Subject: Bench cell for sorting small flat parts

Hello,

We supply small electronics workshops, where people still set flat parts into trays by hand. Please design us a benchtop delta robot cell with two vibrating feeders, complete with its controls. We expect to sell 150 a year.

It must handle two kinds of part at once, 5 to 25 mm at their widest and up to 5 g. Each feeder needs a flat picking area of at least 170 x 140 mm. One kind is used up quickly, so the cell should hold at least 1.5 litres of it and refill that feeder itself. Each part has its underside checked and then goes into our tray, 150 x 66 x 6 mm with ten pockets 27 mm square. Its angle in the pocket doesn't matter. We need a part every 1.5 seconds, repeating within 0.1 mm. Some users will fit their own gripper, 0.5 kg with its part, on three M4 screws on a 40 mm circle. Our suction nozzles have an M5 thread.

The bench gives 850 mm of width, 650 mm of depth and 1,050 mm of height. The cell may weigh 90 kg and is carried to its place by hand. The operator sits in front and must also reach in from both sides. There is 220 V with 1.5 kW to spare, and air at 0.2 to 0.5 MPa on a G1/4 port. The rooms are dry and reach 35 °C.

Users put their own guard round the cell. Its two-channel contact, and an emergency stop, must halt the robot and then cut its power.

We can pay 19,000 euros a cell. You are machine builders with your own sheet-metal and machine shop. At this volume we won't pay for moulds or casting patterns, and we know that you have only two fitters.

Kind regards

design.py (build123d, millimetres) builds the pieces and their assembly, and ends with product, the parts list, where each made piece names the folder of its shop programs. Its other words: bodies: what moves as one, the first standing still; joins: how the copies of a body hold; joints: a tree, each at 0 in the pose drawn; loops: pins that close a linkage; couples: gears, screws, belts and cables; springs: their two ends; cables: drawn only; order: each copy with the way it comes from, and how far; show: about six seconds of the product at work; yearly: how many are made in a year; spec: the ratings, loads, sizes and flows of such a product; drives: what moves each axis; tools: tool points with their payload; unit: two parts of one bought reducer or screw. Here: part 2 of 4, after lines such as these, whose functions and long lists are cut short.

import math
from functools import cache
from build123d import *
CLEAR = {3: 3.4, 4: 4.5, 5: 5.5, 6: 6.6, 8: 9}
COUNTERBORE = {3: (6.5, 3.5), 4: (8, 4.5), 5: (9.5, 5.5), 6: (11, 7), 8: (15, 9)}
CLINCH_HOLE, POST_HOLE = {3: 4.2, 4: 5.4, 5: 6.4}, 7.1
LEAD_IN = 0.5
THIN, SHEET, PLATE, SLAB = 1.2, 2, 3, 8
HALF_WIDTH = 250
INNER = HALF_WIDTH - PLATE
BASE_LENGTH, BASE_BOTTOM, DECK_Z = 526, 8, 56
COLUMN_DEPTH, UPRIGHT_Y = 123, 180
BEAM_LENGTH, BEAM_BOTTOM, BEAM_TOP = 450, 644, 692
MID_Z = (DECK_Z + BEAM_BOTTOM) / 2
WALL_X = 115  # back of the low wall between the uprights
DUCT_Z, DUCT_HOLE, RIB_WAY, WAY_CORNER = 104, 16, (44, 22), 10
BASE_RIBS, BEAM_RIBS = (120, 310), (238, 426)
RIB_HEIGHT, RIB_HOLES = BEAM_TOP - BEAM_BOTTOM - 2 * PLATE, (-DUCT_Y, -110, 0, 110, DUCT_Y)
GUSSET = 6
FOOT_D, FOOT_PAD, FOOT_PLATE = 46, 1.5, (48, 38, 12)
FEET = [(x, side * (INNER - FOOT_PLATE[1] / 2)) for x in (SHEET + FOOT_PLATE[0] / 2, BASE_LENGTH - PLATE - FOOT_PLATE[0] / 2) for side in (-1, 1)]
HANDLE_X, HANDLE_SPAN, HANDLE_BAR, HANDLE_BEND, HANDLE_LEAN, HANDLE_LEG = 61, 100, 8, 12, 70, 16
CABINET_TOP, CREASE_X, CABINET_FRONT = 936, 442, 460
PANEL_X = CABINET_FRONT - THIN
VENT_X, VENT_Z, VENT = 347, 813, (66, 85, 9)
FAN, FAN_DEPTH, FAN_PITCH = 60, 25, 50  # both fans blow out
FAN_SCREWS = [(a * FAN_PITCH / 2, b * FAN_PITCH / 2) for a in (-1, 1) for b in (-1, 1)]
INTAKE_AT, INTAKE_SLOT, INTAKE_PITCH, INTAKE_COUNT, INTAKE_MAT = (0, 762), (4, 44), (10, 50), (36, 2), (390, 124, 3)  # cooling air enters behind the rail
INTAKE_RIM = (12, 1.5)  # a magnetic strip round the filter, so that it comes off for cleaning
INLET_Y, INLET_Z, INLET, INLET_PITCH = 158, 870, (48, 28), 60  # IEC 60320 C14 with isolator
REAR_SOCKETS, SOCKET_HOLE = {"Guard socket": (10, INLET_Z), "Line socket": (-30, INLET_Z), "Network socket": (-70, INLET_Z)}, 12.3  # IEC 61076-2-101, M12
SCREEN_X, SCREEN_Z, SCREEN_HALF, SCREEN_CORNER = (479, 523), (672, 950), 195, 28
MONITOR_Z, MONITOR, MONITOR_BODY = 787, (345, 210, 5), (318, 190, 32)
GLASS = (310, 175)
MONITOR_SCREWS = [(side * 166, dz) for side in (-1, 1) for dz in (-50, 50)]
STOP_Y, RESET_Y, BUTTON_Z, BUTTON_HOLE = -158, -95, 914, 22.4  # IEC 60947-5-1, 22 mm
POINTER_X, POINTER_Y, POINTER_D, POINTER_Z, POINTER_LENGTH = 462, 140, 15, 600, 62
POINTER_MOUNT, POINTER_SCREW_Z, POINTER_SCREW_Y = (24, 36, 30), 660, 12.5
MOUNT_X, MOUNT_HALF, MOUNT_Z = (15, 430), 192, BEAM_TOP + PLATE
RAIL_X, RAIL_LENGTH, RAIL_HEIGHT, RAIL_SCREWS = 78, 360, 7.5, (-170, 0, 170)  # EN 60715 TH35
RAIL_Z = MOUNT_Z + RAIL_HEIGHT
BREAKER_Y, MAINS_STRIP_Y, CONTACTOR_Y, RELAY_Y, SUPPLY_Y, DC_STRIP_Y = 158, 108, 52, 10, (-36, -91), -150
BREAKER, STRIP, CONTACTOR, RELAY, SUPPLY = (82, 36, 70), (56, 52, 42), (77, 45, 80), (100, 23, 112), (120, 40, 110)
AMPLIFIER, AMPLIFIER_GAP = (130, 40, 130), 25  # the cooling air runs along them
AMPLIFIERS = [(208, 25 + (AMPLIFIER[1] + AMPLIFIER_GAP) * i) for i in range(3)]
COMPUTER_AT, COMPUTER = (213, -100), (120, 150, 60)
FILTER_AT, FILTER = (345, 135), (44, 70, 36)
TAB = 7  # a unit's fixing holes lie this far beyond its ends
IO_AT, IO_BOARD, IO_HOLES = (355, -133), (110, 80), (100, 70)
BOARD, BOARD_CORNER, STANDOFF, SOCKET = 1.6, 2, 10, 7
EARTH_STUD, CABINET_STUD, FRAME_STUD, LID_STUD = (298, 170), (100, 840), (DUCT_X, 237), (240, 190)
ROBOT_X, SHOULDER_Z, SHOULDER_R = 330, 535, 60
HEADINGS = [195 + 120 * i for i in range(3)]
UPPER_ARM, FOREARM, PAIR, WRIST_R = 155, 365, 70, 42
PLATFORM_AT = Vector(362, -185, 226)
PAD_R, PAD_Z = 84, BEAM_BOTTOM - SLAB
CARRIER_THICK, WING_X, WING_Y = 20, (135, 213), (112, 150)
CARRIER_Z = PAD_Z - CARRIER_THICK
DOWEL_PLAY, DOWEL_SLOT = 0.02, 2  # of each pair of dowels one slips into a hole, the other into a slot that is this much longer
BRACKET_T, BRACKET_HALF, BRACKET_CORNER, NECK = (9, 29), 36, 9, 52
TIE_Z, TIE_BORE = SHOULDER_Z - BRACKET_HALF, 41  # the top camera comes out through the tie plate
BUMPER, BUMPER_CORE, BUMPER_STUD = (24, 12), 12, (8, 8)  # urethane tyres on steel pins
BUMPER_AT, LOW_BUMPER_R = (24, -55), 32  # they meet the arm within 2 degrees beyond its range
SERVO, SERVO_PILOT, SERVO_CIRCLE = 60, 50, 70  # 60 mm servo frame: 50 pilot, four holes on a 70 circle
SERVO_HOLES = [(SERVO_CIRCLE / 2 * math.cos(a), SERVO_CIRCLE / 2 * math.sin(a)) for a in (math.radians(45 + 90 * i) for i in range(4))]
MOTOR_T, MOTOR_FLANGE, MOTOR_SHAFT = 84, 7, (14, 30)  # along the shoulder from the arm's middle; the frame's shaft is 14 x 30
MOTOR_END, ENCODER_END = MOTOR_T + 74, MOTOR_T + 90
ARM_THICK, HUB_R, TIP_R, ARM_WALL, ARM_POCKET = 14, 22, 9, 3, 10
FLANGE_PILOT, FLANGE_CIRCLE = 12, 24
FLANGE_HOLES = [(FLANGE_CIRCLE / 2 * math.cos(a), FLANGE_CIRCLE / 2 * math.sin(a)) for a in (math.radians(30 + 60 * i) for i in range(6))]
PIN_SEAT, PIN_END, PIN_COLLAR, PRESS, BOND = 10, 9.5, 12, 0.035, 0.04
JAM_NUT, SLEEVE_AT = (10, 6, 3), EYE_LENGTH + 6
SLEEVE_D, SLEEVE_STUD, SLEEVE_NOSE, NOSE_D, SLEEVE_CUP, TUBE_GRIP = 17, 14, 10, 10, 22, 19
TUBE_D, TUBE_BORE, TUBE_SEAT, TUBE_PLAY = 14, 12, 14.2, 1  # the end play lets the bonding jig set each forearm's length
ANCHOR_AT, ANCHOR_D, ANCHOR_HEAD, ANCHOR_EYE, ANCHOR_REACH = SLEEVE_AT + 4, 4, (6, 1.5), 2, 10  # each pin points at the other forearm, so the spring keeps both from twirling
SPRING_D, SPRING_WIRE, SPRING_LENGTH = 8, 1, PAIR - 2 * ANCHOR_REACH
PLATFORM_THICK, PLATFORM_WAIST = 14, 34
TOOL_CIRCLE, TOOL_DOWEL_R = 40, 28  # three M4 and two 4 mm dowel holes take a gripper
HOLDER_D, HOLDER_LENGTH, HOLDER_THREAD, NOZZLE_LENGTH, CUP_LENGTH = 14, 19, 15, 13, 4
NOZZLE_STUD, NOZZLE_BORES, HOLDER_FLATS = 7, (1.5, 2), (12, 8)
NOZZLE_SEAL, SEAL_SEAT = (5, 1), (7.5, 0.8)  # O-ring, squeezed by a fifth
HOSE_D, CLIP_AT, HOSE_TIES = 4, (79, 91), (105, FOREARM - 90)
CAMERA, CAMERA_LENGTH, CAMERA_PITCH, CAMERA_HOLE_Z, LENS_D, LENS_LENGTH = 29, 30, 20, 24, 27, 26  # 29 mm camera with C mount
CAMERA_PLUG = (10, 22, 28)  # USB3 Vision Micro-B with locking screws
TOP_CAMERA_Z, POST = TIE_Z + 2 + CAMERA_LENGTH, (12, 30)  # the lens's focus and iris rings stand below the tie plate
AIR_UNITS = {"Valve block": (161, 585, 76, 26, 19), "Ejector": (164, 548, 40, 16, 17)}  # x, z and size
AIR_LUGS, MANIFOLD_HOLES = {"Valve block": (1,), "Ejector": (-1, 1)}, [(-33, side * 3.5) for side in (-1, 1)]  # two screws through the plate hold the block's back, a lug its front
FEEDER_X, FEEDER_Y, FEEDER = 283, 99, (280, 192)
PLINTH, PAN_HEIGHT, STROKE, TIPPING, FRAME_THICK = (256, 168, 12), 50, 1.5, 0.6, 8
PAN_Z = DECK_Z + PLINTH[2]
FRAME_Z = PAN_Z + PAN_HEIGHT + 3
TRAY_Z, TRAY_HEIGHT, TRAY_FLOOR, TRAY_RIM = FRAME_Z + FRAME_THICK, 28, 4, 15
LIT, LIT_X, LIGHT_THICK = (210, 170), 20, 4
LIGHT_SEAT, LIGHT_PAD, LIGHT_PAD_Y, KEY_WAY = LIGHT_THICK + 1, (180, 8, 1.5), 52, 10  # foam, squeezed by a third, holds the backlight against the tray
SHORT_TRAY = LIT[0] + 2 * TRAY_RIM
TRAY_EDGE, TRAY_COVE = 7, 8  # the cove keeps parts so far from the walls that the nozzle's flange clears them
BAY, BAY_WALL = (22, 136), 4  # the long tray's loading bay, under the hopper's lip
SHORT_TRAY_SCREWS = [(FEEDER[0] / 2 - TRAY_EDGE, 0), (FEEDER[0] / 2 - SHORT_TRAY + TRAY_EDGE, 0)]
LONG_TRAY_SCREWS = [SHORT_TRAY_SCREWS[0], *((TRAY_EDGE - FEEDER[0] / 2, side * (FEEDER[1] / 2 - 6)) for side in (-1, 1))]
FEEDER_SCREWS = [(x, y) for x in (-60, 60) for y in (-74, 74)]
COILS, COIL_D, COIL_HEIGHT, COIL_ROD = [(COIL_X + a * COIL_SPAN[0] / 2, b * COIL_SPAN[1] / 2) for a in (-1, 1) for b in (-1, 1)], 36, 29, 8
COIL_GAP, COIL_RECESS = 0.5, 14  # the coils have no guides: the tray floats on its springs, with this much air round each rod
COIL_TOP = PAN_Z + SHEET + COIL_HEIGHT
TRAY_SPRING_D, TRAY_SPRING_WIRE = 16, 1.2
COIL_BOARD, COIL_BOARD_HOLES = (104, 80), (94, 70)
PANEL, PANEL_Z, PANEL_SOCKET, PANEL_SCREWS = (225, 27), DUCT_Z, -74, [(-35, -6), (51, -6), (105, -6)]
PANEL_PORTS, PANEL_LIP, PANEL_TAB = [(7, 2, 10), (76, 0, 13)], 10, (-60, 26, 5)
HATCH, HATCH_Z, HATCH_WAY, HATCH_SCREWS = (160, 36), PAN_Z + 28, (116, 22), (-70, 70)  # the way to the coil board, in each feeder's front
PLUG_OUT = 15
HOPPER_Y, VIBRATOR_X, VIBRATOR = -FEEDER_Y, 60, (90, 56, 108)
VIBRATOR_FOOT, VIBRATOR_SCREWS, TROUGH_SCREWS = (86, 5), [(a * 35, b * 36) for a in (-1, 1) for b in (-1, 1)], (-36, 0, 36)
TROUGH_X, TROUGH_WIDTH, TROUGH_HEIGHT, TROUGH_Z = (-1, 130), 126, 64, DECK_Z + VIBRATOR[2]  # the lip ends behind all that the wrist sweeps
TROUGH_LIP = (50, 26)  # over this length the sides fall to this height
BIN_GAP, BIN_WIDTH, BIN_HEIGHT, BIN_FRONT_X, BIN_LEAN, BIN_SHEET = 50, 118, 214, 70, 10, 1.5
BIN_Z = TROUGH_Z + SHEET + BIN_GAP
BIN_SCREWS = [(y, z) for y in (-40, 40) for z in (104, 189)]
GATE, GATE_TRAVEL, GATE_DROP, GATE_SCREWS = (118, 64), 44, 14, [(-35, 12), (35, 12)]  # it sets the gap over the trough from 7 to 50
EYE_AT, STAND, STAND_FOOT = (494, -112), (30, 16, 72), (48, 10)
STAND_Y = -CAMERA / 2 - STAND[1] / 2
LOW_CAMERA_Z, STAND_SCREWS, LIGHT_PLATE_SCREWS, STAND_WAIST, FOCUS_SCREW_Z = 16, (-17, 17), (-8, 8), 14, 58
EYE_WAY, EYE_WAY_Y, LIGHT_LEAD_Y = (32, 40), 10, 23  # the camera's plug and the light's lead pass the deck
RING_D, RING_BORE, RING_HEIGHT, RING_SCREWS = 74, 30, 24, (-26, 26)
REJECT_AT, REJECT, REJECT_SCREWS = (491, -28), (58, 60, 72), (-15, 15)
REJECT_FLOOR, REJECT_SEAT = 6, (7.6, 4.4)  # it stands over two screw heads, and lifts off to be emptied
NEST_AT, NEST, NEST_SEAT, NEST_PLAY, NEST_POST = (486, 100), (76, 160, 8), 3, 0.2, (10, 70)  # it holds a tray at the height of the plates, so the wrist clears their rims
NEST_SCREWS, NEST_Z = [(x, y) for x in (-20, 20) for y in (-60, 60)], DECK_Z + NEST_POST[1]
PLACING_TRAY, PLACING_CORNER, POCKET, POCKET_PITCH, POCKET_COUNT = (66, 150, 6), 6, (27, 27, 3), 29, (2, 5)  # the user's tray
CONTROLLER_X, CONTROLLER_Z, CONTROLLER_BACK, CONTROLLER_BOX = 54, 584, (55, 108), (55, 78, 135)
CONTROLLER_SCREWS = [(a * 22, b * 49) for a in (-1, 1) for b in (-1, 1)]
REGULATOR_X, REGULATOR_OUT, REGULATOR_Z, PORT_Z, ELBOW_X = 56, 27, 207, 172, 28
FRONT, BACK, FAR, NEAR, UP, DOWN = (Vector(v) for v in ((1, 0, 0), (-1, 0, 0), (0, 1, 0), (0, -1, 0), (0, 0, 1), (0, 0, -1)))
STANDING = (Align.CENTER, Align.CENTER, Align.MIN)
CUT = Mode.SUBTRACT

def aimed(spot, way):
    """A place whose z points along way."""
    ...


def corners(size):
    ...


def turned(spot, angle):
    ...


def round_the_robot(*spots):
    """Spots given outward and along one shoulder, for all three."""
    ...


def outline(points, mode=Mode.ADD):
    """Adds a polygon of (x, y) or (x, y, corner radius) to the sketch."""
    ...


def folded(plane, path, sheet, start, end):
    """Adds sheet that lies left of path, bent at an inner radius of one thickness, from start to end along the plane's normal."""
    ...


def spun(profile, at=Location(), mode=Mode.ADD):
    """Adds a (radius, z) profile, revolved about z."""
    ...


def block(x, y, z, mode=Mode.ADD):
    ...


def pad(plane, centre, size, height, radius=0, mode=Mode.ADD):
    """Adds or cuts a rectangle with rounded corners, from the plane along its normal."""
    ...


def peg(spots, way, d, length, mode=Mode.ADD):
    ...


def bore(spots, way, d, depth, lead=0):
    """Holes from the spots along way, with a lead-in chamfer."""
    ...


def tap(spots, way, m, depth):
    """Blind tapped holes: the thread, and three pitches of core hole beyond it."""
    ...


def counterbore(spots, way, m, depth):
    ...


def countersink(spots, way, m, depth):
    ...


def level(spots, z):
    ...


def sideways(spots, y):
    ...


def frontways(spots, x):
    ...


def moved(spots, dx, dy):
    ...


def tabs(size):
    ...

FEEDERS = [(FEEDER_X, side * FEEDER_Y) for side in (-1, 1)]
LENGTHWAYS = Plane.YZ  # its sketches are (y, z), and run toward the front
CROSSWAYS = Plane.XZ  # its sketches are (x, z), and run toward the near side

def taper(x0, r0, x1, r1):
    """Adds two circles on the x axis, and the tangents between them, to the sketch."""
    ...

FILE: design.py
def make_sleeve():
    """Its shoulder lies on z = 0, its stud below."""
    nose, r, top = NOSE_D / 2, SLEEVE_D / 2, SLEEVE_NOSE + SLEEVE_CUP
    with BuildPart() as sleeve:
        spun([(0, -SLEEVE_STUD), (2.3, -SLEEVE_STUD), (3, 0.7 - SLEEVE_STUD), (3, -2), (2.3, -2), (2.3, 0), (nose, 0), (nose, SLEEVE_NOSE - 1.5), (r, SLEEVE_NOSE + 1),
              (r, top - 0.3), (r - 0.3, top), (0, top)])
        bore([(0, 0, top)], DOWN, TUBE_SEAT, TUBE_GRIP, 0.3)
        bore([(0, -nose, ANCHOR_AT - SLEEVE_AT)], FAR, ANCHOR_D, NOSE_D)
    return sleeve.part


def make_spring_pin():
    """The forearm's axis crosses it at the origin; the spring pulls its head against the sleeve."""
    r, head, seat, tip = (ANCHOR_D - BOND) / 2, ANCHOR_HEAD[0] / 2, -NOSE_D / 2, ANCHOR_REACH + 2.5
    with BuildPart() as pin:
        spun([(0, tip), (r - LEAD_IN, tip), (r, tip - LEAD_IN), (r, seat), (head, seat), (head, seat - ANCHOR_HEAD[1]), (0, seat - ANCHOR_HEAD[1])])
        bore([(0, -r, ANCHOR_REACH)], FAR, ANCHOR_EYE, ANCHOR_D)
    return pin.part


def tube(outer, inner, length):
    with BuildPart() as part:
        Cylinder(outer / 2, length, align=STANDING)
        Cylinder(inner / 2, length, align=STANDING, mode=CUT)
    return part.part


def make_forearm_spring():
    return tube(SPRING_D, SPRING_D - 2 * SPRING_WIRE, SPRING_LENGTH)


def make_platform():
    half, tip = ARM_THICK / 2, WRIST_R + 8
    with BuildPart() as platform:
        with BuildSketch():
            ear = [(tip, -half, 2), (tip, half, 2), (half / math.tan(math.radians(60)), half, PLATFORM_WAIST)]
            outline([(*turned(p[:2], 120 * i), p[2]) for i in range(3) for p in ear])
        extrude(amount=PLATFORM_THICK / 2, both=True)
        bore([(0, 0, -PLATFORM_THICK / 2)], UP, 10, PLATFORM_THICK)
        bore(level([turned((TOOL_CIRCLE / 2, 0), 120 * i) for i in range(3)], -PLATFORM_THICK / 2), UP, 4, PLATFORM_THICK)
        bore(level([turned((TOOL_DOWEL_R, 0), 120 * i) for i in range(2)], -PLATFORM_THICK / 2), UP, 4 + DOWEL_PLAY, PLATFORM_THICK, LEAD_IN)
        for i in range(3):
            bore([(*turned((WRIST_R, -half), 120 * i), 0)], turned((0, 1), 120 * i), PIN_SEAT, ARM_THICK, LEAD_IN)
    return platform.part


def make_nozzle_holder():
    """Its shoulder lies on z = 0; M5 at both ends."""
    r = HOLDER_D / 2
    with BuildPart() as holder:
        spun([(0, -HOLDER_LENGTH), (r - 0.5, -HOLDER_LENGTH), (r, 0.5 - HOLDER_LENGTH), (r, 0), (4, 0), (4, 3), (5, 3), (5, HOLDER_THREAD - 1), (4, HOLDER_THREAD), (0, HOLDER_THREAD)])
        bore([(0, 0, HOLDER_THREAD)], DOWN, 4.2, HOLDER_THREAD + HOLDER_LENGTH)
        bore([(0, 0, HOLDER_THREAD)], DOWN, 5, 7)
        bore([(0, 0, -HOLDER_LENGTH)], UP, 5, NOZZLE_STUD + 2)
        bore([(0, 0, -HOLDER_LENGTH)], UP, *SEAL_SEAT)
        for side in (-1, 1):  # spanner flats
            block((-r, r), (side * HOLDER_FLATS[0] / 2, side * r), (-HOLDER_LENGTH, HOLDER_FLATS[1] - HOLDER_LENGTH), CUT)
    return holder.part


def make_nozzle():
    """Its shoulder lies on z = 0."""
    fine, wide = (d / 2 for d in NOZZLE_BORES)
    with BuildPart() as nozzle:
        spun([(wide, NOZZLE_STUD), (2, NOZZLE_STUD), (2.5, NOZZLE_STUD - 0.5), (2.5, 1.5), (1.95, 1.5), (1.95, 0), (7.5, 0), (7.5, -3.5), (7, -4), (5, -4), (5, -7.5), (4.5, -8), (2, -8),
              (2, -NOZZLE_LENGTH), (1.5, -NOZZLE_LENGTH), (1.5, -NOZZLE_LENGTH - 2.5), (fine, -NOZZLE_LENGTH - 2.5), (fine, -7.15), (wide, -7)])
    return nozzle.part


# ---------------------------------------------------------------- feeders, hopper and upward camera
def make_plinth():
    with BuildPart() as plinth:
        pad(Plane.XY, (0, 0), PLINTH[:2], PLINTH[2], 6)
        pad(Plane.XY, (0, 0), (PLINTH[0] - 40, 76), PLINTH[2], 12, CUT)
        bore(level(FEEDER_SCREWS, 0), UP, CLEAR[5], PLINTH[2])
        bore(level(COILS, 0), UP, 14, PLINTH[2])  # room for the coils' screws
    return plinth.part


def make_feeder_pan():
    x, y, edge = FEEDER[0] / 2, FEEDER[1] / 2, 2 * SHEET + 1
    holes = PANEL_Z - PAN_Z
    with BuildPart() as pan:
        folded(LENGTHWAYS, [(-y, PAN_HEIGHT), (-y, 0), (y, 0), (y, PAN_HEIGHT)], SHEET, edge - x, x - edge)
        folded(CROSSWAYS, [(-x, PAN_HEIGHT), (-x, 0), (x, 0), (x, PAN_HEIGHT)], SHEET, edge - y, y - edge)
        for side in (-1, 1):
            block((-x, x), (side * y, side * (y - SHEET)), (edge, PAN_HEIGHT))
            block((side * x, side * (x - SHEET)), (SHEET + 0.4 - y, y - SHEET - 0.4), (edge, PAN_HEIGHT))
            bore(sideways(moved(PANEL_SCREWS, 0, holes), side * y), NEAR * side, CLINCH_HOLE[4], SHEET)
            bore([(PANEL_SOCKET, side * y, holes)], NEAR * side, 13, SHEET)
        pad(LENGTHWAYS.offset(x), (0, HATCH_Z - PAN_Z), HATCH_WAY, -SHEET, 5, CUT)
        bore([(x, along, HATCH_Z - PAN_Z) for along in HATCH_SCREWS], BACK, CLINCH_HOLE[3], SHEET)
        bore(level(FEEDER_SCREWS + COILS, 0), UP, CLEAR[5], SHEET)
        bore(level(moved(corners(COIL_BOARD_HOLES), LIT_X, 0), 0), UP, CLINCH_HOLE[3], SHEET)
    return pan.part


def feeder_panel(side):
    """Its back lies on y = 0, and its lip stands out toward side."""
    half, high, (tab_x, tab_wide, tab_deep) = PANEL[0] / 2, PANEL[1] / 2, PANEL_TAB
    with BuildPart() as panel:
        folded(LENGTHWAYS, [(side * PANEL_LIP, high), (0, high), (0, -high)][::side], SHEET, -half, half)
        pad(CROSSWAYS, (tab_x, -high), (tab_wide, 2 * tab_deep), -side * SHEET, 1.5)
        bore(sideways(PANEL_SCREWS, 0), FAR * side, CLEAR[4], SHEET)
        bore([(PANEL_SOCKET, 0, 0)], FAR * side, SOCKET_HOLE, SHEET)
        for x, z, d in PANEL_PORTS:
            bore([(x, 0, z)], FAR * side, d, SHEET)
    return panel.part


def make_feeder_panel():
    return feeder_panel(-1)


def make_far_feeder_panel():
    return feeder_panel(1)


def make_feeder_hatch():
    with BuildPart() as hatch:
        pad(Plane.XY, (0, 0), HATCH, THIN, 3)
        bore([(along, 0, 0) for along in HATCH_SCREWS], UP, CLEAR[3], THIN)
    return hatch.part


def make_tray_frame():
    with BuildPart() as frame:
        pad(Plane.XY, (0, 0), FEEDER, FRAME_THICK, 6)
        pad(Plane.XY.offset(FRAME_THICK), (LIT_X, 0), (LIT[0] + 0.6, LIT[1] + 0.6), -LIGHT_SEAT, 7, CUT)  # the backlight's seat
        pad(Plane.XY, (LIT_X, 0), (LIT[0] - 20, 90), FRAME_THICK, 12, CUT)
        bore(level(COILS, FRAME_THICK), DOWN, COIL_RECESS, LIGHT_SEAT)
        countersink(level(COILS, FRAME_THICK - LIGHT_SEAT), DOWN, 4, FRAME_THICK)
        bore(level(FEEDER_SCREWS, 0), UP, KEY_WAY, FRAME_THICK)  # the way to the feeder's screws
        bore(level(LONG_TRAY_SCREWS + SHORT_TRAY_SCREWS[1:], 0), UP, 4, FRAME_THICK)
    return frame.part


def tray(length, back_rim, screws, bay=0):
    front, back = FEEDER[0] / 2, FEEDER[0] / 2 - length

    def plan(front, back, half, bay_half, corner, knee):
        side = [(front, half, corner), (back, half, corner), *([(back, bay_half, knee), (back - bay, bay_half, corner)] if bay else [])]
        outline(side + [(x, -y, r) for x, y, r in side[::-1]])

    with BuildPart() as dish:
        with BuildSketch():
            plan(front, back, FEEDER[1] / 2, BAY[1] / 2, 6, 9)
        extrude(amount=TRAY_HEIGHT)
        with BuildSketch(Plane.XY.offset(TRAY_FLOOR)):
            plan(front - TRAY_RIM, back + back_rim, LIT[1] / 2, BAY[1] / 2 - BAY_WALL, TRAY_COVE + 1, 10)
        extrude(amount=TRAY_HEIGHT, mode=CUT)
        fillet(dish.edges().filter_by_position(Axis.Z, TRAY_FLOOR - 0.1, TRAY_FLOOR + 0.1), TRAY_COVE)
        counterbore(level(screws, TRAY_HEIGHT), DOWN, 4, TRAY_HEIGHT)
    return dish.part


def make_long_tray():
    """Reaches back under the hopper's lip."""
    return tray(FEEDER[0], BAY_WALL, LONG_TRAY_SCREWS, BAY[0])


def make_short_tray():
    return tray(SHORT_TRAY, TRAY_RIM, SHORT_TRAY_SCREWS)


def make_tray_spring():
    return tube(TRAY_SPRING_D, TRAY_SPRING_D - 2 * TRAY_SPRING_WIRE, FRAME_Z - COIL_TOP)


def make_trough():
    back, front = (x - VIBRATOR_X for x in TROUGH_X)
    half, (run, lip) = TROUGH_WIDTH / 2, TROUGH_LIP
    with BuildPart() as trough:
        folded(LENGTHWAYS, [(-half, TROUGH_HEIGHT), (-half, 0), (half, 0), (half, TROUGH_HEIGHT)], SHEET, back, front)
        with BuildSketch(CROSSWAYS):
            outline([(front, lip), (front, TROUGH_HEIGHT), (front - run, TROUGH_HEIGHT)])
        extrude(amount=half, both=True, mode=CUT)
        countersink([(x, 0, SHEET) for x in TROUGH_SCREWS], DOWN, 3, SHEET)
    return trough.part


def make_trough_back():
    """Welded all round to the trough's end, so that no corner is open; its inner face lies on x = 0."""
    half = TROUGH_WIDTH / 2
    with BuildPart() as back:
        with BuildSketch(LENGTHWAYS):
            outline([(-half, TROUGH_HEIGHT, 1), (-half, 0, 2 * SHEET), (half, 0, 2 * SHEET), (half, TROUGH_HEIGHT, 1)])
        extrude(amount=-SHEET)
    return back.part


def make_bin_back():
    """The bin's back and both its sides; the outlet lies on z = 0."""
    half, top = BIN_WIDTH / 2, BIN_FRONT_X + BIN_HEIGHT * math.tan(math.radians(BIN_LEAN))
    with BuildPart() as back:
        folded(Plane.XY, [(top, half), (SHEET, half), (SHEET, -half), (top, -half)], BIN_SHEET, 0, BIN_HEIGHT)
        with BuildSketch(CROSSWAYS):
            outline([(BIN_FRONT_X, 0), (top, 0), (top, BIN_HEIGHT)])
        extrude(amount=half, both=True, mode=CUT)
        bore(frontways(BIN_SCREWS, SHEET), FRONT, CLINCH_HOLE[4], BIN_SHEET)
    return back.part


def make_bin_front():
    """Its inner face lies on z = 0, the outlet on y = 0."""
    length = BIN_HEIGHT / math.cos(math.radians(BIN_LEAN))
    with BuildPart() as front:
        pad(Plane.XY, (0, length / 2), (BIN_WIDTH, length), BIN_SHEET, 1)
        bore(level(GATE_SCREWS, 0), UP, CLINCH_HOLE[4], BIN_SHEET)
    return front.part


def make_gate():
    """Its lower edge lies on y = 0."""
    with BuildPart() as gate:
        with BuildSketch():
            RectangleRounded(*GATE, 2, align=(Align.CENTER, Align.MIN))
            with Locations(*moved(GATE_SCREWS, 0, GATE_TRAVEL / 2)):
                SlotCenterToCenter(GATE_TRAVEL, CLEAR[4], rotation=90, mode=CUT)
        extrude(amount=BIN_SHEET)
    return gate.part


def make_camera_stand():
    """Stands on z = 0, with its middle on y = 0."""
    half, deep, high = STAND[0] / 2, STAND[1], STAND[2]
    foot, step, waist = STAND_FOOT[0] / 2, STAND_FOOT[1], STAND_WAIST / 2
    with BuildPart() as stand:
        with BuildSketch(CROSSWAYS):
            side = [(foot, 0, 0.5), (foot, step, 1), (half, step, 4), (half, high - 27, 3), (waist, high - 21, 4), (waist, high - 13, 4), (half - 3, high - 11, 1), (half - 3, high, 0.5)]
            outline(side + [(-x, z, r) for x, z, r in side[::-1]])
            outline([(-10, 21, 2.2), (10, 21, 2.2), (0, 9, 2.2)], CUT)
        extrude(amount=deep / 2, both=True)
        bore([(0, -deep / 2, 30)], FAR, 12, deep)
        counterbore([(side * CAMERA_PITCH / 2, -deep / 2, LOW_CAMERA_Z + CAMERA_HOLE_Z) for side in (-1, 1)], FAR, 3, deep)
        bore([(0, -deep / 2, FOCUS_SCREW_Z)], FAR, 3, deep)  # its screw locks the lens's focus ring
        tap([(x, 0, 0) for x in STAND_SCREWS], UP, 4, 6.5)
        tap([(x, 0, high) for x in LIGHT_PLATE_SCREWS], DOWN, 3, 7)
    return stand.part


def make_light_plate():
    with BuildPart() as plate:
        with BuildSketch():
            Circle(RING_D / 2 - 4)
            Circle(RING_BORE / 2, mode=CUT)
        extrude(amount=PLATE)
        countersink([(x, STAND_Y, PLATE) for x in LIGHT_PLATE_SCREWS], DOWN, 3, PLATE)
        bore([(x, 0, 0) for x in RING_SCREWS], UP, CLEAR[3], PLATE)
        bore([(0, LIGHT_LEAD_Y, 0)], UP, 6, PLATE)  # the light's lead
    return plate.part


def make_reject_bin():
    with BuildPart() as cup:
        pad(Plane.XY, (0, 0), REJECT[:2], REJECT[2], 4)
        pad(Plane.XY.offset(REJECT_FLOOR), (0, 0), (REJECT[0] - 3.6, REJECT[1] - 3.6), REJECT[2], 2.2, CUT)
        bore([(x, 0, 0) for x in REJECT_SCREWS], UP, *REJECT_SEAT, LEAD_IN)
    return cup.part


def make_nest():
    with BuildPart() as nest:
        pad(Plane.XY, (0, 0), NEST[:2], NEST[2], PLACING_CORNER + 4)
        pad(Plane.XY.offset(NEST[2]), (0, 0), [v + NEST_PLAY for v in PLACING_TRAY[:2]], -NEST_SEAT, PLACING_CORNER, CUT)
        chamfer(nest.faces().sort_by(Axis.Z)[-1].inner_wires()[0].edges(), LEAD_IN)
        countersink(level(NEST_SCREWS, NEST[2] - NEST_SEAT), DOWN, 5, NEST[2])
    return nest.part


# ---------------------------------------------------------------- bought: standard parts
def solid_of(profile):
    with BuildPart() as part:
        spun(profile)
    return part.part


def screw(standard, m, length):
    tip = [(0, -length), (0.38 * m, -length), (m / 2, 0.12 * m - length)]
    if standard == "ISO4017":
        with BuildPart() as bolt:
            spun(tip + [(m / 2, 0), (0, 0)])
            hexagon({6: 10}[m], 0, 2 * m / 3)
        return bolt.part
    cap, dome = {3: 5.5, 4: 7, 5: 8.5, 6: 10, 8: 13}[m] / 2, 0.95 * m
    head, key = {
        "ISO4762": ([(m / 2, 0), (cap, 0), (cap, 0.9 * m), (cap - 0.1 * m, m), (0, m)], {3: 2.5, 4: 3, 5: 4, 6: 5, 8: 6}[m]),
        "ISO7380": ([(m / 2, 0), (dome, 0), (dome, 0.08 * m), (0.86 * m, 0.22 * m), (0.39 * m, 0.55 * m), (0, 0.55 * m)], 0.5 * m + 0.5),
        "ISO10642": ([(m / 2, -0.62 * m), (1.12 * m, 0), (0, 0)], 0.5 * m + 0.5),
    }[standard]
    with BuildPart() as part:
        spun(tip + head)
        with BuildSketch(Plane.XY.offset(head[-1][1])):
            RegularPolygon(key / 2, 6, major_radius=False)
        extrude(amount=-0.4 * m, mode=CUT)
    return part.part


def dowel(d, length):
    r, c = d / 2, d / 10
    return solid_of([(0, 0), (r - c, 0), (r, c), (r, length - c), (r - c, length), (0, length)])


def clinch_nut(m):
    body, high = {3: (6.3, 1.5), 4: (7.9, 2), 5: (8.7, 2)}[m]
    return solid_of([(m / 2, -0.9), (CLINCH_HOLE[m] / 2, -0.9), (CLINCH_HOLE[m] / 2, 0), (body / 2, 0), (body / 2, high), (m / 2, high)])


def hexagon(across, z0, z1):
    with BuildSketch(Plane.XY.offset(z0)) as section:
        RegularPolygon(across / 2, 6, major_radius=False)
    extrude(section.sketch, z1 - z0)


def nut(across, thread, high):
    with BuildPart() as part:
        hexagon(across, 0, high)
        bore([(0, 0, 0)], UP, thread, high)
    return part.part


def ring(outer, inner, z0, z1):
    return solid_of([(inner / 2, z0), (outer / 2, z0), (outer / 2, z1), (inner / 2, z1)])


def o_ring(inner, cord):
    with BuildPart() as part:
        Torus((inner + cord) / 2, cord / 2)
    return part.part


def oblong_grommet(size):
    """Lines an opening in the frame's plate; its lip lies on z = 0, the plate below."""
    with BuildPart() as part:
        for more, z, high in ((1.5, 0, 1), (0, -PLATE, PLATE), (0.6, -PLATE - 1, 1), (-1, -PLATE - 1, PLATE + 2)):
            pad(Plane.XY.offset(z), (0, 0), [v + 2 * more for v in size], high, WAY_CORNER + more, CUT if more < 0 else Mode.ADD)
    return part.part


def grommet(hole, panel):
    """Its lip lies on z = 0, the panel below."""
    r = hole / 2
    return solid_of([(r - 1.4, 1), (r + 1.5, 1), (r + 1.5, 0), (r, 0), (r, -panel), (r + 0.6, -panel), (r - 0.4, -panel - 1.5), (r - 1.4, -panel - 1.5)])

def fitting(thread, reach, across, length, hose):
    """A straight push-in fitting; its shoulder lies on z = 0."""
    with BuildPart() as part:
        hexagon(across, 0, length / 2)
        peg([(0, 0, -reach)], UP, thread, reach)
        peg([(0, 0, 0)], UP, across - 1, length)
        bore([(0, 0, length)], DOWN, hose, length / 2)
        bore([(0, 0, length)], DOWN, hose - 1.5, length + reach)
    return part.part


# ---------------------------------------------------------------- bought: drives, in the shoulder's frame
OUTPUT_BEARINGS, OUTPUT_BEARING = (13, 29), (42, 30, 7)  # an angular contact pair, preloaded back to back against a shoulder
GEAR_ROOM = (OUTPUT_BEARINGS[1] + OUTPUT_BEARING[2], MOTOR_T - MOTOR_SHAFT[1] - 1)
CLAMP_SCREW = (10.5, -3.5, MOTOR_T - 7.5)
STATOR_T, BRAKE_T, MOTOR_BEARINGS = ((MOTOR_T + a, MOTOR_T + b) for a, b in ((12, 42), (56, 72), (-1, 46)))
MOTOR_LEADS = {"power": (-15, -37, MOTOR_T + 22), "brake": (-8, -37, MOTOR_T + 22), "encoder": (3, -36, MOTOR_END + 1)}


def servo_section(z0, z1, grooved):
    with BuildSketch(Plane.XY.offset(z0)) as section:
        RectangleRounded(SERVO, SERVO, 4)
        if grooved:
            with Locations(*[(1.2 * x, 1.2 * y) for x, y in SERVO_HOLES]):
                RectangleRounded(21, 21, 5.5, mode=CUT)
    extrude(section.sketch, z1 - z0)


def reducer_housing():
    nose, shoulder, seat = BRACKET_T[0] + 0.5, BRACKET_T[1], OUTPUT_BEARING[0] / 2
    front, rear = OUTPUT_BEARINGS[0] + OUTPUT_BEARING[2], OUTPUT_BEARINGS[1]
    with BuildPart() as part:
        servo_section(shoulder, MOTOR_T, False)
        spun([(0, nose), (SERVO_PILOT / 2 - 0.5, nose), (SERVO_PILOT / 2, nose + 0.5), (SERVO_PILOT / 2, shoulder), (0, shoulder)])
        spun([(0, nose), (seat, nose), (seat, front), (seat - 2, front), (seat - 2, rear), (seat, rear), (seat, GEAR_ROOM[0]), (23, GEAR_ROOM[0]), (23, GEAR_ROOM[1]),
              (17, GEAR_ROOM[1]), (17, MOTOR_T - 3), (SERVO_PILOT / 2 + 0.02, MOTOR_T - 3), (SERVO_PILOT / 2 + 0.02, MOTOR_T), (0, MOTOR_T)], mode=CUT)
        bore(level(SERVO_HOLES, shoulder), UP, 5, 13)
        bore(level(SERVO_HOLES, MOTOR_T), DOWN, 4, 12)
        bore([CLAMP_SCREW], NEAR, 7, SERVO / 2)  # the key's way to the clamp screw
    return part.part


def reducer_output():
    face, pilot, seat = ARM_THICK / 2, FLANGE_PILOT / 2 - 0.01, OUTPUT_BEARING[1] / 2
    front, (rear, end) = OUTPUT_BEARINGS[0], GEAR_ROOM
    with BuildPart() as part:
        spun([(0, face - 4), (pilot - 0.5, face - 4), (pilot, face - 3.5), (pilot, face), (18, face), (18, front - 0.5), (seat + 2, front - 0.5), (seat + 2, front), (seat, front),
              (seat, rear), (seat + 2, rear), (seat + 2, rear + 0.5), (22, rear + 0.5), (22, end - 1), (6, end - 1), (6, rear + 1), (0, rear + 1)])
        bore(level(FLANGE_HOLES, face), UP, 4, 9)
        bore([(FLANGE_CIRCLE / 2, 0, face)], UP, 3, 5)
    return part.part


def reducer_input():
    """The sun gear's shaft, and its slit collar for the motor's shaft."""
    x, seat, t = CLAMP_SCREW
    (sun, hub), end, r = GEAR_ROOM, MOTOR_T - 3.5, MOTOR_SHAFT[0] / 2
    with BuildPart() as part:
        spun([(0, sun + 2), (5.5, sun + 2), (5.5, hub - 0.8), (10, hub - 0.8), (10, t - 4.5), (15, t - 4.5), (15, end), (r, end), (r, hub + 0.4), (0, hub + 0.4)])
        block((0, 15), (-0.5, 0.5), (t - 14, end), CUT)
        bore([(x, seat, t)], NEAR, 6, 15)
        bore([(x, 0, t)], NEAR, CLEAR[3], 15)
        bore([(x, 0, t)], FAR, 3, 15)
    return part.part


def motor_housing():
    front, rear = MOTOR_BEARINGS
    with BuildPart() as part:
        peg([(0, 0, MOTOR_T - 2.8)], UP, SERVO_PILOT, 2.8)
        servo_section(MOTOR_T, MOTOR_T + MOTOR_FLANGE, False)
        servo_section(MOTOR_T + MOTOR_FLANGE, MOTOR_END, True)
        pad(CROSSWAYS.offset(SERVO / 2), (-11, MOTOR_LEADS["power"][2] + 9), (16, 18), 13, 2)  # keyed plug for power and brake
        spun([(0, MOTOR_T - 3), (8, MOTOR_T - 3), (8, front), (16, front), (16, front + 11), (24, front + 11), (24, rear - 2), (13, rear - 2), (13, rear + 9),
              (23, rear + 9), (23, MOTOR_END), (0, MOTOR_END)], mode=CUT)
        bore(level(SERVO_HOLES, MOTOR_T), UP, CLEAR[4], MOTOR_FLANGE)
    return part.part


def motor_rotor():
    (front, rear), r, tip = MOTOR_BEARINGS, MOTOR_SHAFT[0] / 2, MOTOR_T - MOTOR_SHAFT[1]
    return solid_of([(0, tip), (r - LEAD_IN, tip), (r, tip + LEAD_IN), (r, front), (7.48, front), (7.48, STATOR_T[0] + 2), (13, STATOR_T[0] + 2), (13, STATOR_T[1] - 2), (4.98, STATOR_T[1] - 2),
                     (4.98, BRAKE_T[0] - 1), (4, BRAKE_T[0] - 1), (4, ENCODER_END - 6), (0, ENCODER_END - 6)])


def encoder_cover():
    with BuildPart() as part:
        servo_section(MOTOR_END, ENCODER_END, True)
        pad(CROSSWAYS.offset(SERVO / 2), (MOTOR_LEADS["encoder"][0], MOTOR_END + 8), (13, 14), 12, 2)  # keyed plug
        bore([(0, 0, MOTOR_END)], UP, 44, ENCODER_END - MOTOR_END - 2.5)
    return part.part


def bumper():
    r, core, high = BUMPER[0] / 2, BUMPER_CORE / 2, BUMPER[1]
    return solid_of([(core, 0), (r, 0, 1), (r, high, 1), (core, high)])


def bumper_pin():
    (m, long), high = BUMPER_STUD, BUMPER[1]
    with BuildPart() as part:
        spun([(0, -long), (m / 2 - 1, -long), (m / 2, 1 - long), (m / 2, 0), (BUMPER_CORE / 2, 0), (BUMPER_CORE / 2, high), (0, high)])
        with BuildSketch(Plane.XY.offset(high)):
            RegularPolygon(3, 6, major_radius=False)
        extrude(amount=-5, mode=CUT)
    return part.part


HOSE_OFF = TUBE_D / 2 + HOSE_D / 2 + 0.3


def hose_tie():
    with BuildPart() as part:
        with BuildSketch():
            taper(0, TUBE_D / 2 + 0.9, HOSE_OFF, HOSE_D / 2 + 1.2)
            Circle(TUBE_D / 2, mode=CUT)
            with Locations((HOSE_OFF, 0)):
                Circle(HOSE_D / 2 + 0.2, mode=CUT)
        extrude(amount=1.25, both=True)
    return part.part


def hose_clip():
    with BuildPart() as part:
        pad(Plane.XY, (0, 0), (10, 9), 7, 1)
        bore([(-5, 0, 4)], FRONT, HOSE_D + 0.4, 10)
    return part.part


# ---------------------------------------------------------------- bought: optics, feeders and air
def camera():
    with BuildPart() as part:
        pad(Plane.XY, (0, 0), (CAMERA, CAMERA), CAMERA_LENGTH, 2)
        bore([(0, 0, CAMERA_LENGTH)], DOWN, 25.4, 4.2)
        bore([(-CAMERA / 2, side * CAMERA_PITCH / 2, CAMERA_HOLE_Z) for side in (-1, 1)], FRONT, 3, 4.5)
        pad(Plane.XY, (0, 0), CAMERA_PLUG[:2], -CAMERA_PLUG[2], 3)
    return part.part


def lens():
    r = LENS_D / 2
    return solid_of([(0, -3.5), (12.7, -3.5), (12.7, 0), (r, 0), (r, 8), (r - 1, 8), (r - 1, 11), (r, 11), (r, 18), (r - 1, 18), (r - 1, 20), (r, 20), (r, LENS_LENGTH),
                     (r - 2, LENS_LENGTH), (r - 4, LENS_LENGTH - 3), (0, LENS_LENGTH - 2)])


def ring_light():
    r, inner = RING_D / 2, RING_BORE / 2
    with BuildPart() as part:
        spun([(inner, 0), (r - 0.5, 0), (r, 0.5), (r, RING_HEIGHT - 0.5), (r - 0.5, RING_HEIGHT), (27, RING_HEIGHT), (inner + 1.5, 8), (inner, 8)])
        bore([(x, 0, 0) for x in RING_SCREWS], UP, 3, 7)
    return part.part


def vibrator():
    long, wide, high = VIBRATOR
    base = high - 54
    with BuildPart() as part:
        pad(Plane.XY, (0, 0), (long, VIBRATOR_FOOT[0]), VIBRATOR_FOOT[1], 3)
        pad(Plane.XY, (0, 0), (long, wide), base, 3)
        pad(Plane.XY.offset(high - 14), (0, 0), (long, wide - 10), 14, 2)
        pad(Plane.XY.offset(base), (0, 0), (36, 40), 34, 4)
        with BuildSketch(CROSSWAYS):
            for x in (-32, 40):
                outline([(x, base), (x + 3, base), (x - 7, high - 14), (x - 10, high - 14)])
        extrude(amount=18, both=True)
        bore(level(VIBRATOR_SCREWS, 0), UP, CLEAR[5], VIBRATOR_FOOT[1])
        bore([(x, 0, high) for x in TROUGH_SCREWS], DOWN, 3, 10)
    return part.part


COIL_ROOM, COIL_ROOM_R = (8, COIL_HEIGHT - 4), 14


def coil_case():
    low, high = COIL_ROOM
    with BuildPart() as part:
        spun([(0, 0), (COIL_D / 2, 0), (COIL_D / 2, COIL_HEIGHT), (6.5, COIL_HEIGHT), (6.5, COIL_HEIGHT + 3), (COIL_ROD / 2 + COIL_GAP, COIL_HEIGHT + 3), (COIL_ROD / 2 + COIL_GAP, high),
              (COIL_ROOM_R, high), (COIL_ROOM_R, low), (0, low)])
        bore([(0, 0, 0)], UP, 5, 7)
    return part.part


def coil_plunger():
    low, high, top = COIL_ROOM[0] + STROKE, COIL_ROOM[1] - STROKE, FRAME_Z - PAN_Z - SHEET
    r = COIL_ROOM_R - COIL_GAP - 0.3  # the rod meets its bore before the winding can rub
    with BuildPart() as part:
        spun([(0, low), (r, low), (r, high), (COIL_ROD / 2, high), (COIL_ROD / 2, top - 3), (6.5, top - 3), (6.5, top), (0, top)])
        bore([(0, 0, top)], DOWN, 4, 10)
    return part.part


def plate_of(size, high, radius):
    with BuildPart() as part:
        pad(Plane.XY, (0, 0), size, high, radius)
    return part.part


def filter_magnet():
    (*size, _), (wide, thick) = INTAKE_MAT, INTAKE_RIM
    with BuildPart() as part:
        pad(Plane.XY, (0, 0), size, thick, 4)
        pad(Plane.XY, (0, 0), [v - 2 * wide for v in size], thick, 0, CUT)
    return part.part


def nest_post():
    across, high = NEST_POST
    with BuildPart() as part:
        hexagon(across, 0, high)
        bore([(0, 0, 0)], UP, 5, 15)
        bore([(0, 0, high)], DOWN, 5, 15)
    return part.part


def placing_tray():
    with BuildPart() as part:
        pad(Plane.XY, (0, 0), PLACING_TRAY[:2], PLACING_TRAY[2], PLACING_CORNER + 0.5)
        with BuildSketch(Plane.XY.offset(PLACING_TRAY[2])):
            with GridLocations(POCKET_PITCH, POCKET_PITCH, *POCKET_COUNT):
                RectangleRounded(*POCKET[:2], 3)
        extrude(amount=-POCKET[2], mode=CUT)
    return part.part


SOCKET_TAIL = 12


def panel_socket():
    with BuildPart() as part:
        peg([(0, 0, -SOCKET_TAIL)], UP, 12, SOCKET_TAIL + 9)
        hexagon(14, 0, 2)
    return part.part


PLUG_LENGTH = 38


def feeder_plug():
    with BuildPart() as part:
        peg([(0, 0, 2.2)], UP, 15, 17.3)
        spun([(0, 0), (7, 0), (7, 26), (4.5, PLUG_LENGTH), (0, PLUG_LENGTH)], aimed((0, 0, PLUG_OUT - SHEET), BACK))
        bore([(0, 0, 2.2)], UP, 12, 7.5)
    return part.part


PORT, GAUGE_Z, G14 = PORT_Z - REGULATOR_Z, -29, 13.16  # ISO 228 G1/4


def regulator_body():
    with BuildPart() as part:
        pad(Plane.XY, (0, 0), (40, 38), -50, 5)
        spun([(0, 0), (15, 0), (15, 11), (13, 11), (13, 40, 4), (0, 40)])
        spun([(0, 0), (8, 0), (8, 3), (17, 3), (19, 6), (19, 22), (16, 22), (16, 20), (0, 20)], aimed((0, -19, GAUGE_Z), NEAR))
        for way in (FRONT, BACK):
            bore([way * -20 + UP * PORT], way, G14, 10)
        bore([(-20, 0, PORT)], FRONT, 6, 40)
    return part.part


def gauge_dial():
    with BuildPart() as part:
        peg([(0, 0, 0)], UP, 32, 1.2)
        peg([(0, 0, 0)], UP, 2, 1.8)
        with PolarLocations(13.5, 11, -45, 297):
            Box(3, 0.5, 3, mode=Mode.ADD)
        block((-20, 20), (-20, 20), (-2, 0), CUT)
    return part.part


def air_elbow():
    with BuildPart() as part:
        peg([(0, 0, -8)], UP, G14, 8)
        hexagon(14, 0, 2)
        spun([(0, 0), (6, 0), (6, ELBOW_X - 14, 4), (0, ELBOW_X - 14)])
        peg([(0, 0, ELBOW_X - 20)], FRONT, 10, 16)
        bore([(0, 0, -8)], UP, 4, ELBOW_X - 10)
        bore([(0, 0, ELBOW_X - 20)], FRONT, 4, 16)
    return part.part


def air_unit(size, lugs):
    """Lies on z = 0; x runs back along the valve plate, y up."""
    with BuildPart() as part:
        pad(Plane.XY, (0, 0), size[:2], size[2], 1.5)
        for x, y in lugs:
            pad(Plane.XY, (x - math.copysign(1, x), y), (10, 8), 3, 1)
        bore(level(lugs, 0), UP, CLEAR[3], 3)
    return part.part


def lugged_unit(name):
    size = AIR_UNITS[name][2:]
    return air_unit(size, [(-side * (size[0] / 2 + 4), 0) for side in AIR_LUGS[name]])


MANIFOLD_TAPS = [(-x, y, 0) for x, y in MANIFOLD_HOLES]


def valve_block():
    _, high, deep = AIR_UNITS["Valve block"][2:]
    with BuildPart() as part:
        add(lugged_unit("Valve block"))
        block((-0.5, 0.5), (-high, high), (8, deep), CUT)  # between the two valves
        bore(MANIFOLD_TAPS, UP, 3, 10)
    return part.part


KEYPAD_AT, DISPLAY_AT = (-1.5, 1), (8, 12)


def controller_case():
    """Its back lies on z = 0, and y is up."""
    wide, high, deep = CONTROLLER_BOX
    with BuildPart() as part:
        pad(Plane.XY, (0, 0), CONTROLLER_BACK, 3, 2)
        pad(Plane.XY, (0, -3), (wide, high), deep - 2, 2)
        for z in (58, 61):
            pad(Plane.XY.offset(z), (0, -3), (wide + 2, high + 2), 0.8, 0, CUT)
            pad(Plane.XY.offset(z), (0, -3), (wide - 1.6, high - 1.6), 0.8, 1.2)
        bore(level(CONTROLLER_SCREWS, 0), UP, CLEAR[4], 3)
    return part.part


def controller_keypad():
    with BuildPart() as part:
        pad(Plane.XY, KEYPAD_AT, (45, 56), 1, 2.5)
        pad(Plane.XY, DISPLAY_AT, (20, 12), 1, 0, CUT)
    return part.part


def controller_keys():
    with BuildPart() as part:
        for x, y, size in ((-15, 11, (6.5, 10)), (-15, -3, (6.5, 10)), (12, -3, (8, 10)), (-14, -17, (9, 12)), (-1.5, -17, (9, 12)), (12, -17, (8, 11))):
            pad(Plane.XY, (x, y), size, 1, 3)
    return part.part


def controller_sockets():
    with BuildPart() as part:
        block((-13, 12), (0, -5), (70, 112))
        peg([(3, 0, 92)], NEAR, 17, 10)
        block((12, 25), (0, -2.5), (70, 84))
        peg([(14, 0, 77)], NEAR, 7, 6.5)
    return part.part


def controller_terminal():
    """The plug of its signal terminals, on top."""
    with BuildPart() as part:
        block((-12, 6), (0, 9), (100, 112))
        bore([(x, 9, 106) for x in (-9, -5, -1, 3)], NEAR, 2.5, 3)
    return part.part


# ---------------------------------------------------------------- bought: electrics
def monitor():
    with BuildPart() as part:
        pad(Plane.XY, (0, 0), MONITOR[:2], MONITOR[2], 9)
        fillet(part.edges().group_by(Axis.Z)[-1], 2)
        pad(Plane.XY, (0, 0), MONITOR_BODY[:2], -MONITOR_BODY[2], 7)
        pad(Plane.XY.offset(MONITOR[2]), (0, 0), [v + 3 for v in GLASS], -1.5, 3, CUT)
        bore(level(MONITOR_SCREWS, 0), UP, 3, 4.6)
    return part.part


BUTTON_TAIL = 40


def button_body(bezel, high):
    return solid_of([(0, -BUTTON_TAIL), (10, -BUTTON_TAIL), (10, -14), (11, -14), (11, 0), (bezel / 2, 0), (bezel / 2, high), (0, high)])


def fan():
    with BuildPart() as part:
        pad(Plane.XY, (0, 0), (FAN, FAN), FAN_DEPTH, 4)
        bore([(0, 0, 0)], UP, FAN - 3, FAN_DEPTH)
        peg([(0, 0, 0)], UP, 26, FAN_DEPTH - 1)
        with PolarLocations(20, 4, 45):
            Box(19, 2.5, 2, align=STANDING)
        with BuildPart() as blade:
            Box(15, 15, 1, rotation=(35, 0, 0))
        with Locations((0, 0, 8.5)), PolarLocations(19, 7):
            add(blade.part)
        bore(level(FAN_SCREWS, 0), UP, 4.3, FAN_DEPTH)
    return part.part


INLET_DEPTH = 30


def mains_inlet():
    with BuildPart() as part:
        pad(Plane.XY, (0, 0), (INLET_PITCH + 12, INLET[1] + 8), 3, 4)
        pad(Plane.XY, (0, 0), INLET, -INLET_DEPTH, 1.5)
        pad(Plane.XY.offset(3), (-9, 0), (24.5, 16.5), -17, 2, CUT)
        pad(Plane.XY.offset(3), (14, 0), (12, 20), 3, 1)
        peg([(-16, -2, -14), (-9, 2, -14), (-2, -2, -14)], UP, 2.5, 14)
        bore([(side * INLET_PITCH / 2, 0, 0) for side in (-1, 1)], UP, CLEAR[3], 3)
    return part.part


def earth_lug():
    with BuildPart() as part:
        peg([(0, 0, 0)], UP, 8, 0.8)
        block((0, 9), (-2, 2), (0, 0.8))
        peg([(7, 0, 2.2)], FRONT, 4, 9)
        bore([(0, 0, 0)], UP, 4.3, 0.8)
    return part.part


def rail():
    with BuildPart() as part:
        with BuildSketch(CROSSWAYS):
            half = [(13.5, 0), (13.5, RAIL_HEIGHT - 1), (17.5, RAIL_HEIGHT - 1), (17.5, RAIL_HEIGHT), (12.5, RAIL_HEIGHT), (12.5, 1)]
            outline(half + [(-x, z) for x, z in half[::-1]])
        extrude(amount=RAIL_LENGTH / 2, both=True)
        bore([(0, y, 0) for y in RAIL_SCREWS], UP, CLEAR[4], 1)
    return part.part


PLUG = 7  # height of the keyed plugs and terminals on the cabinet's units
WAYS = [(x, y) for x in (-20, -7, 7, 20) for y in (19.5, 6.5, -6.5, -19.5)]
UNITS = {  # size, places, and where each plug sits on the top
    "Breaker": (BREAKER, [(RAIL_X, BREAKER_Y, RAIL_Z)], {"in": (-22, 0), "out": (30, 0)}),
    "Mains terminals": (STRIP, [(RAIL_X, MAINS_STRIP_Y, RAIL_Z)], dict(zip(
        ["earth in", "contactor", "supply 1", "supply 2", "switched", "earth cabinet", "hopper", "earth hopper", "earth frame", "earth lid", "feed", "spare",
         "earth plate", "earth drive 3", "earth drive 2", "earth drive 1"], WAYS))),
    "Contactor": (CONTACTOR, [(RAIL_X, CONTACTOR_Y, RAIL_Z)], {"in": (-28, 14), "coil": (-28, -14), "feedback": (-8, -14), "out 1": (28, -14), "out 2": (28, 0), "out 3": (28, 14), "out 4": (8, 14)}),
    "Safety relay": (RELAY, [(RAIL_X, RELAY_Y, RAIL_Z)], dict(zip(
        ["coil", "guard", "feedback", "supply", "stop", "reset", "torque", "brakes", "halt", "feeders"], [(x, y) for x in range(-40, 41, 20) for y in (5.8, -5.8)]))),
    "Power supply": (SUPPLY, [(RAIL_X, y, RAIL_Z) for y in SUPPLY_Y], {"ac": (-48, 0), "dc": (48, 0)}),
    "DC terminals": (STRIP, [(RAIL_X, DC_STRIP_Y, RAIL_Z)], dict(zip(
        ["relay", "fan 1", "fan 2", "spare", "safe", "screen", "drives", "feeder 1", "logic", "computer", "feeder 2", "spare 2", "power", "board", "bus"], WAYS))),
    "Servo drive": (AMPLIFIER, level(AMPLIFIERS, MOUNT_Z), dict(zip(
        ["earth", "mains", "torque", "halt", "control", "release", "net out", "net in", "motor", "encoder"], [(x, y) for x in range(-52, 53, 26) for y in (10, -10)]))),
    "Computer": (COMPUTER, level([COMPUTER_AT], MOUNT_Z), {"supply": (-50, -60), "bus": (-50, -40), "line": (-50, 30), "net": (50, 60), "screen": (50, 35), "camera 1": (50, 10), "board": (50, -35), "camera 2": (-50, -10)}),
    "Mains filter": (FILTER, level([FILTER_AT], MOUNT_Z), {"in": (0, 26), "out": (0, -26)}),
}


def cabinet_unit(name):
    (long, wide, high), places, plugs = UNITS[name]
    with BuildPart() as part:
        pad(Plane.XY, (0, 0), (long, wide), high, 2)
        for spot in plugs.values():
            pad(Plane.XY.offset(high), spot, (10, 11), PLUG, 1)
        if places[0][2] == RAIL_Z:
            with BuildSketch(CROSSWAYS):
                for side in (-1, 1):
                    outline([(side * x, z) for x, z in ((17.55, 0), (17.55, -1.05), (17, -1.05), (17.8, -3.5), (19.5, -3.5), (19.5, 0))])
            extrude(amount=wide / 2 - 3, both=True)
        else:
            pad(Plane.XY, (0, 0), (min(long, 30), wide + 2 * TAB + 10), 2, 3)
            bore(level(tabs((long, wide)), 0), UP, CLEAR[4], 2)
        if name == "Computer":
            for x in range(-36, 37, 9):
                block((x - 2.5, x + 2.5), (-wide, wide), (high - 12, high), CUT)
        for z in range(20, high - 15, 12):
            for side in (-1, 1):
                if name == "Servo drive":
                    block((-long, long), (side * wide / 2, side * (wide / 2 - 4)), (z, z + 6), CUT)
                if name == "Power supply":
                    block((side * long / 2, side * (long / 2 - 4)), (6 - wide / 2, wide / 2 - 6), (z, z + 6), CUT)
        if name == "Breaker":
            pad(Plane.XY.offset(high), (4, 0), (8, wide - 6), 10, 1)
    return part.part


# ---------------------------------------------------------------- where everything stands
def pose(index, centre):
    """One leg with the platform at centre: shoulder, outward and axis directions, angle below the horizontal, elbow and wrist."""
    out = Vector(*turned((1, 0), HEADINGS[index]))
    shoulder, wrist = Vector(ROBOT_X, 0, SHOULDER_Z) + out * SHOULDER_R, Vector(centre) + out * WRIST_R
    span = wrist - shoulder
    reach = (span.dot(span) + UPPER_ARM**2 - FOREARM**2) / (2 * UPPER_ARM)
    angle = math.atan2(-span.Z, span.dot(out)) - math.acos(reach / math.hypot(span.dot(out), span.Z))
    return shoulder, out, UP.cross(out), math.degrees(angle), shoulder + (out * math.cos(angle) + DOWN * math.sin(angle)) * UPPER_ARM, wrist


SHOULDER, OUTWARD, AXLE, ANGLE, ELBOW, WRIST = zip(*(pose(i, PLATFORM_AT) for i in range(3)))
DRIVES = [Location(Plane(SHOULDER[i], OUTWARD[i], AXLE[i])) for i in range(3)]
ARMS = [DRIVES[i] * Rot(0, 0, ANGLE[i]) for i in range(3)]
RODS = [(i, side) for i in range(3) for side in (-1, 1)]
ENDS = [(i, side, end) for i, side in RODS for end in (0, 1)]  # end 0 is the elbow, 1 the wrist
SPRINGS = [(i, end) for i in range(3) for end in (0, 1)]


def ball_centre(i, side, end):
    return (ELBOW, WRIST)[end][i] + AXLE[i] * (side * PAIR / 2)


def eye_plane(i, side, end):
    along = (ball_centre(i, side, 1 - end) - ball_centre(i, side, end)).normalized()
    return Plane(ball_centre(i, side, end), along, (AXLE[i] - along * AXLE[i].dot(along)) * side)


def spring_hooks(i, end):
    return [eye_plane(i, side, end).from_local_coords((ANCHOR_AT, 0, -ANCHOR_REACH)) for side in (-1, 1)]


def spring_place(start, end):
    way = (end - start).normalized()
    return aimed((start + end - way * SPRING_LENGTH) / 2, way)


def at(spots, way=UP):
    return [aimed(spot, way) if way != UP else Pos(spot) for spot in spots]


def within(frames, places):
    return [frame * place for frame in frames for place in places]


def facing(spot, way):
    """A place on a wall: z along way, y up."""
    return Location(Plane(Vector(spot), UP.cross(way), way))


EYES, BALLS = [Location(eye_plane(*end)) for end in ENDS], [Location(Plane(ball_centre(*end), OUTWARD[end[0]], AXLE[end[0]] * end[1])) for end in ENDS]
CARRIER, TOOL = Pos(ROBOT_X, 0, CARRIER_Z), Pos(PLATFORM_AT) * Rot(0, 0, HEADINGS[0])
FEEDER_AT = at(level(FEEDERS, 0))
PANEL_Y = [side * (FEEDER_Y + FEEDER[1] / 2 + SHEET) for side in (-1, 1)]
PANEL_WAY = [NEAR, FAR]
TOP_CAMERA = Location(Plane((ROBOT_X, 0, TOP_CAMERA_Z), FRONT, DOWN))
LOW_CAMERA = Location(Plane((*EYE_AT, DECK_Z + LOW_CAMERA_Z), FAR, UP))
LIGHT_PLATE = Pos(*EYE_AT, DECK_Z + STAND[2])
BIN_FACE = Location(Plane((BIN_FRONT_X, HOPPER_Y, BIN_Z), FAR, FRONT.rotate(Axis.Y, BIN_LEAN)))
HATCHES = within(FEEDER_AT, [facing((FEEDER[0] / 2, 0, HATCH_Z), FRONT)])
BUMPERS = within(DRIVES, at([(*BUMPER_AT, BRACKET_T[0])], DOWN)) + at(level(moved(round_the_robot((LOW_BUMPER_R, 0)), ROBOT_X, 0), TIE_Z - SLAB), DOWN)
CONTROLLER = facing((CONTROLLER_X, -HALF_WIDTH, CONTROLLER_Z), NEAR)
KEYPAD = CONTROLLER * Pos(0, 0, CONTROLLER_BOX[2] - 2)
REGULATOR = Pos(REGULATOR_X, -HALF_WIDTH - REGULATOR_OUT, REGULATOR_Z)
STOP, RESET = (facing((SCREEN_X[1], y, BUTTON_Z), FRONT) for y in (STOP_Y, RESET_Y))
SCREEN = facing((SCREEN_X[1], 0, MONITOR_Z), FRONT)
VENTS = [facing((VENT_X, side * HALF_WIDTH, VENT_Z), FAR * side) for side in (-1, 1)]
STUDS = [Pos(*EARTH_STUD, BEAM_TOP) * Rot(0, 0, -90), Location(Plane((THIN, *CABINET_STUD), UP, FRONT)),
         Pos(*FRAME_STUD, BEAM_TOP - PLATE), Location(Plane((*LID_STUD, CABINET_TOP + THIN), BACK, DOWN))]
EARTH_SEATS = [stud * Pos(0, 0, sheet) for stud, sheet in zip(STUDS, (PLATE, THIN, PLATE, THIN))]
LUGS = within(EARTH_SEATS, [Pos(0, 0, 0.5)])
BOARDS = [*within(FEEDER_AT, [Pos(LIT_X, 0, PAN_Z + STANDOFF)]), Pos(*IO_AT, BEAM_TOP + STANDOFF)]
BOARD_POSTS = within(BOARDS[:2], at(level(corners(COIL_BOARD_HOLES), 0))) + within(BOARDS[2:], at(level(corners(IO_HOLES), 0)))
HOSE_ROD = Location(eye_plane(2, 1, 0))
ON_VALVE_PLATE = lambda x, z: facing((x, WING_Y[1], z), FAR)
CB = {m: depth for m, (_, depth) in COUNTERBORE.items()}

PLACES = {
    "Near side plate": [Pos(0, -INNER, 0)], "Far side plate": [Pos(0, HALF_WIDTH, 0)], "Deck": [Pos()], "Rear wall": [Pos()],
    "Near upright": [Pos()], "Far upright": [Pos()], "Front wall": [Pos(WALL_X, 0, 0)],
    "Rib": [Pos(x, 0, DECK_Z - PLATE - RIB_HEIGHT) for x in BASE_RIBS] + [Pos(x, 0, BEAM_BOTTOM + PLATE) for x in BEAM_RIBS],
    "Ledge bar": [Pos(0, side * (INNER - GUSSET / 2), 0) for side in (-1, 1)],
    "Beam floor": [Pos()], "Beam top": [Pos(0, 0, BEAM_TOP - PLATE)], "Robot pad": [Pos(ROBOT_X, 0, PAD_Z)],
    "Upper gusset": [Pos(COLUMN_DEPTH, side * (UPRIGHT_Y + 2 * SHEET + GUSSET / 2), BEAM_BOTTOM) for side in (-1, 1)],
    "Lower gusset": [Pos(COLUMN_DEPTH, side * (INNER - GUSSET / 2), DECK_Z) for side in (-1, 1)],
    "Foot plate": at(level(FEET, BASE_BOTTOM)), "Foot": at(level(FEET, BASE_BOTTOM)), "Foot pad": at(level(FEET, FOOT_PAD)),
    "Near ledge": [Pos(0, -HALF_WIDTH, DECK_Z)], "Far ledge": [Pos(0, HALF_WIDTH, DECK_Z)],
    "Handle": [Pos(HANDLE_X, -HALF_WIDTH, MID_Z), Pos(HANDLE_X, HALF_WIDTH, MID_Z) * Rot(0, 0, 180)], "Rear cover": [Pos()],
    "Regulator bracket": [Pos(REGULATOR_X, -HALF_WIDTH, REGULATOR_Z)], "Pointer mount": [Pos(BEAM_LENGTH, POINTER_Y, POINTER_SCREW_Z)],
    "Near cabinet side": [Pos()], "Far cabinet side": [Pos()], "Cabinet front": [Pos(PANEL_X, 0, 0)], "Cabinet rear": [Pos(THIN, 0, 0)], "Lid": [Pos(0, 0, CABINET_TOP)],
    "Vent cover": VENTS, "Screen spacer": [Pos(SCREEN_X[0], 0, 0)], "Screen housing": [Pos(SCREEN_X[0], 0, 0)], "Mounting plate": [Pos(0, 0, BEAM_TOP)],
    "IO board": BOARDS[2:], "Coil board": BOARDS[:2],
    "Carrier plate": [CARRIER], "Drive bracket": DRIVES, "Tie plate": [Pos(ROBOT_X, 0, TIE_Z)], "Camera post": [CARRIER], "Valve plate": [Pos(0, WING_Y[1], 0)],
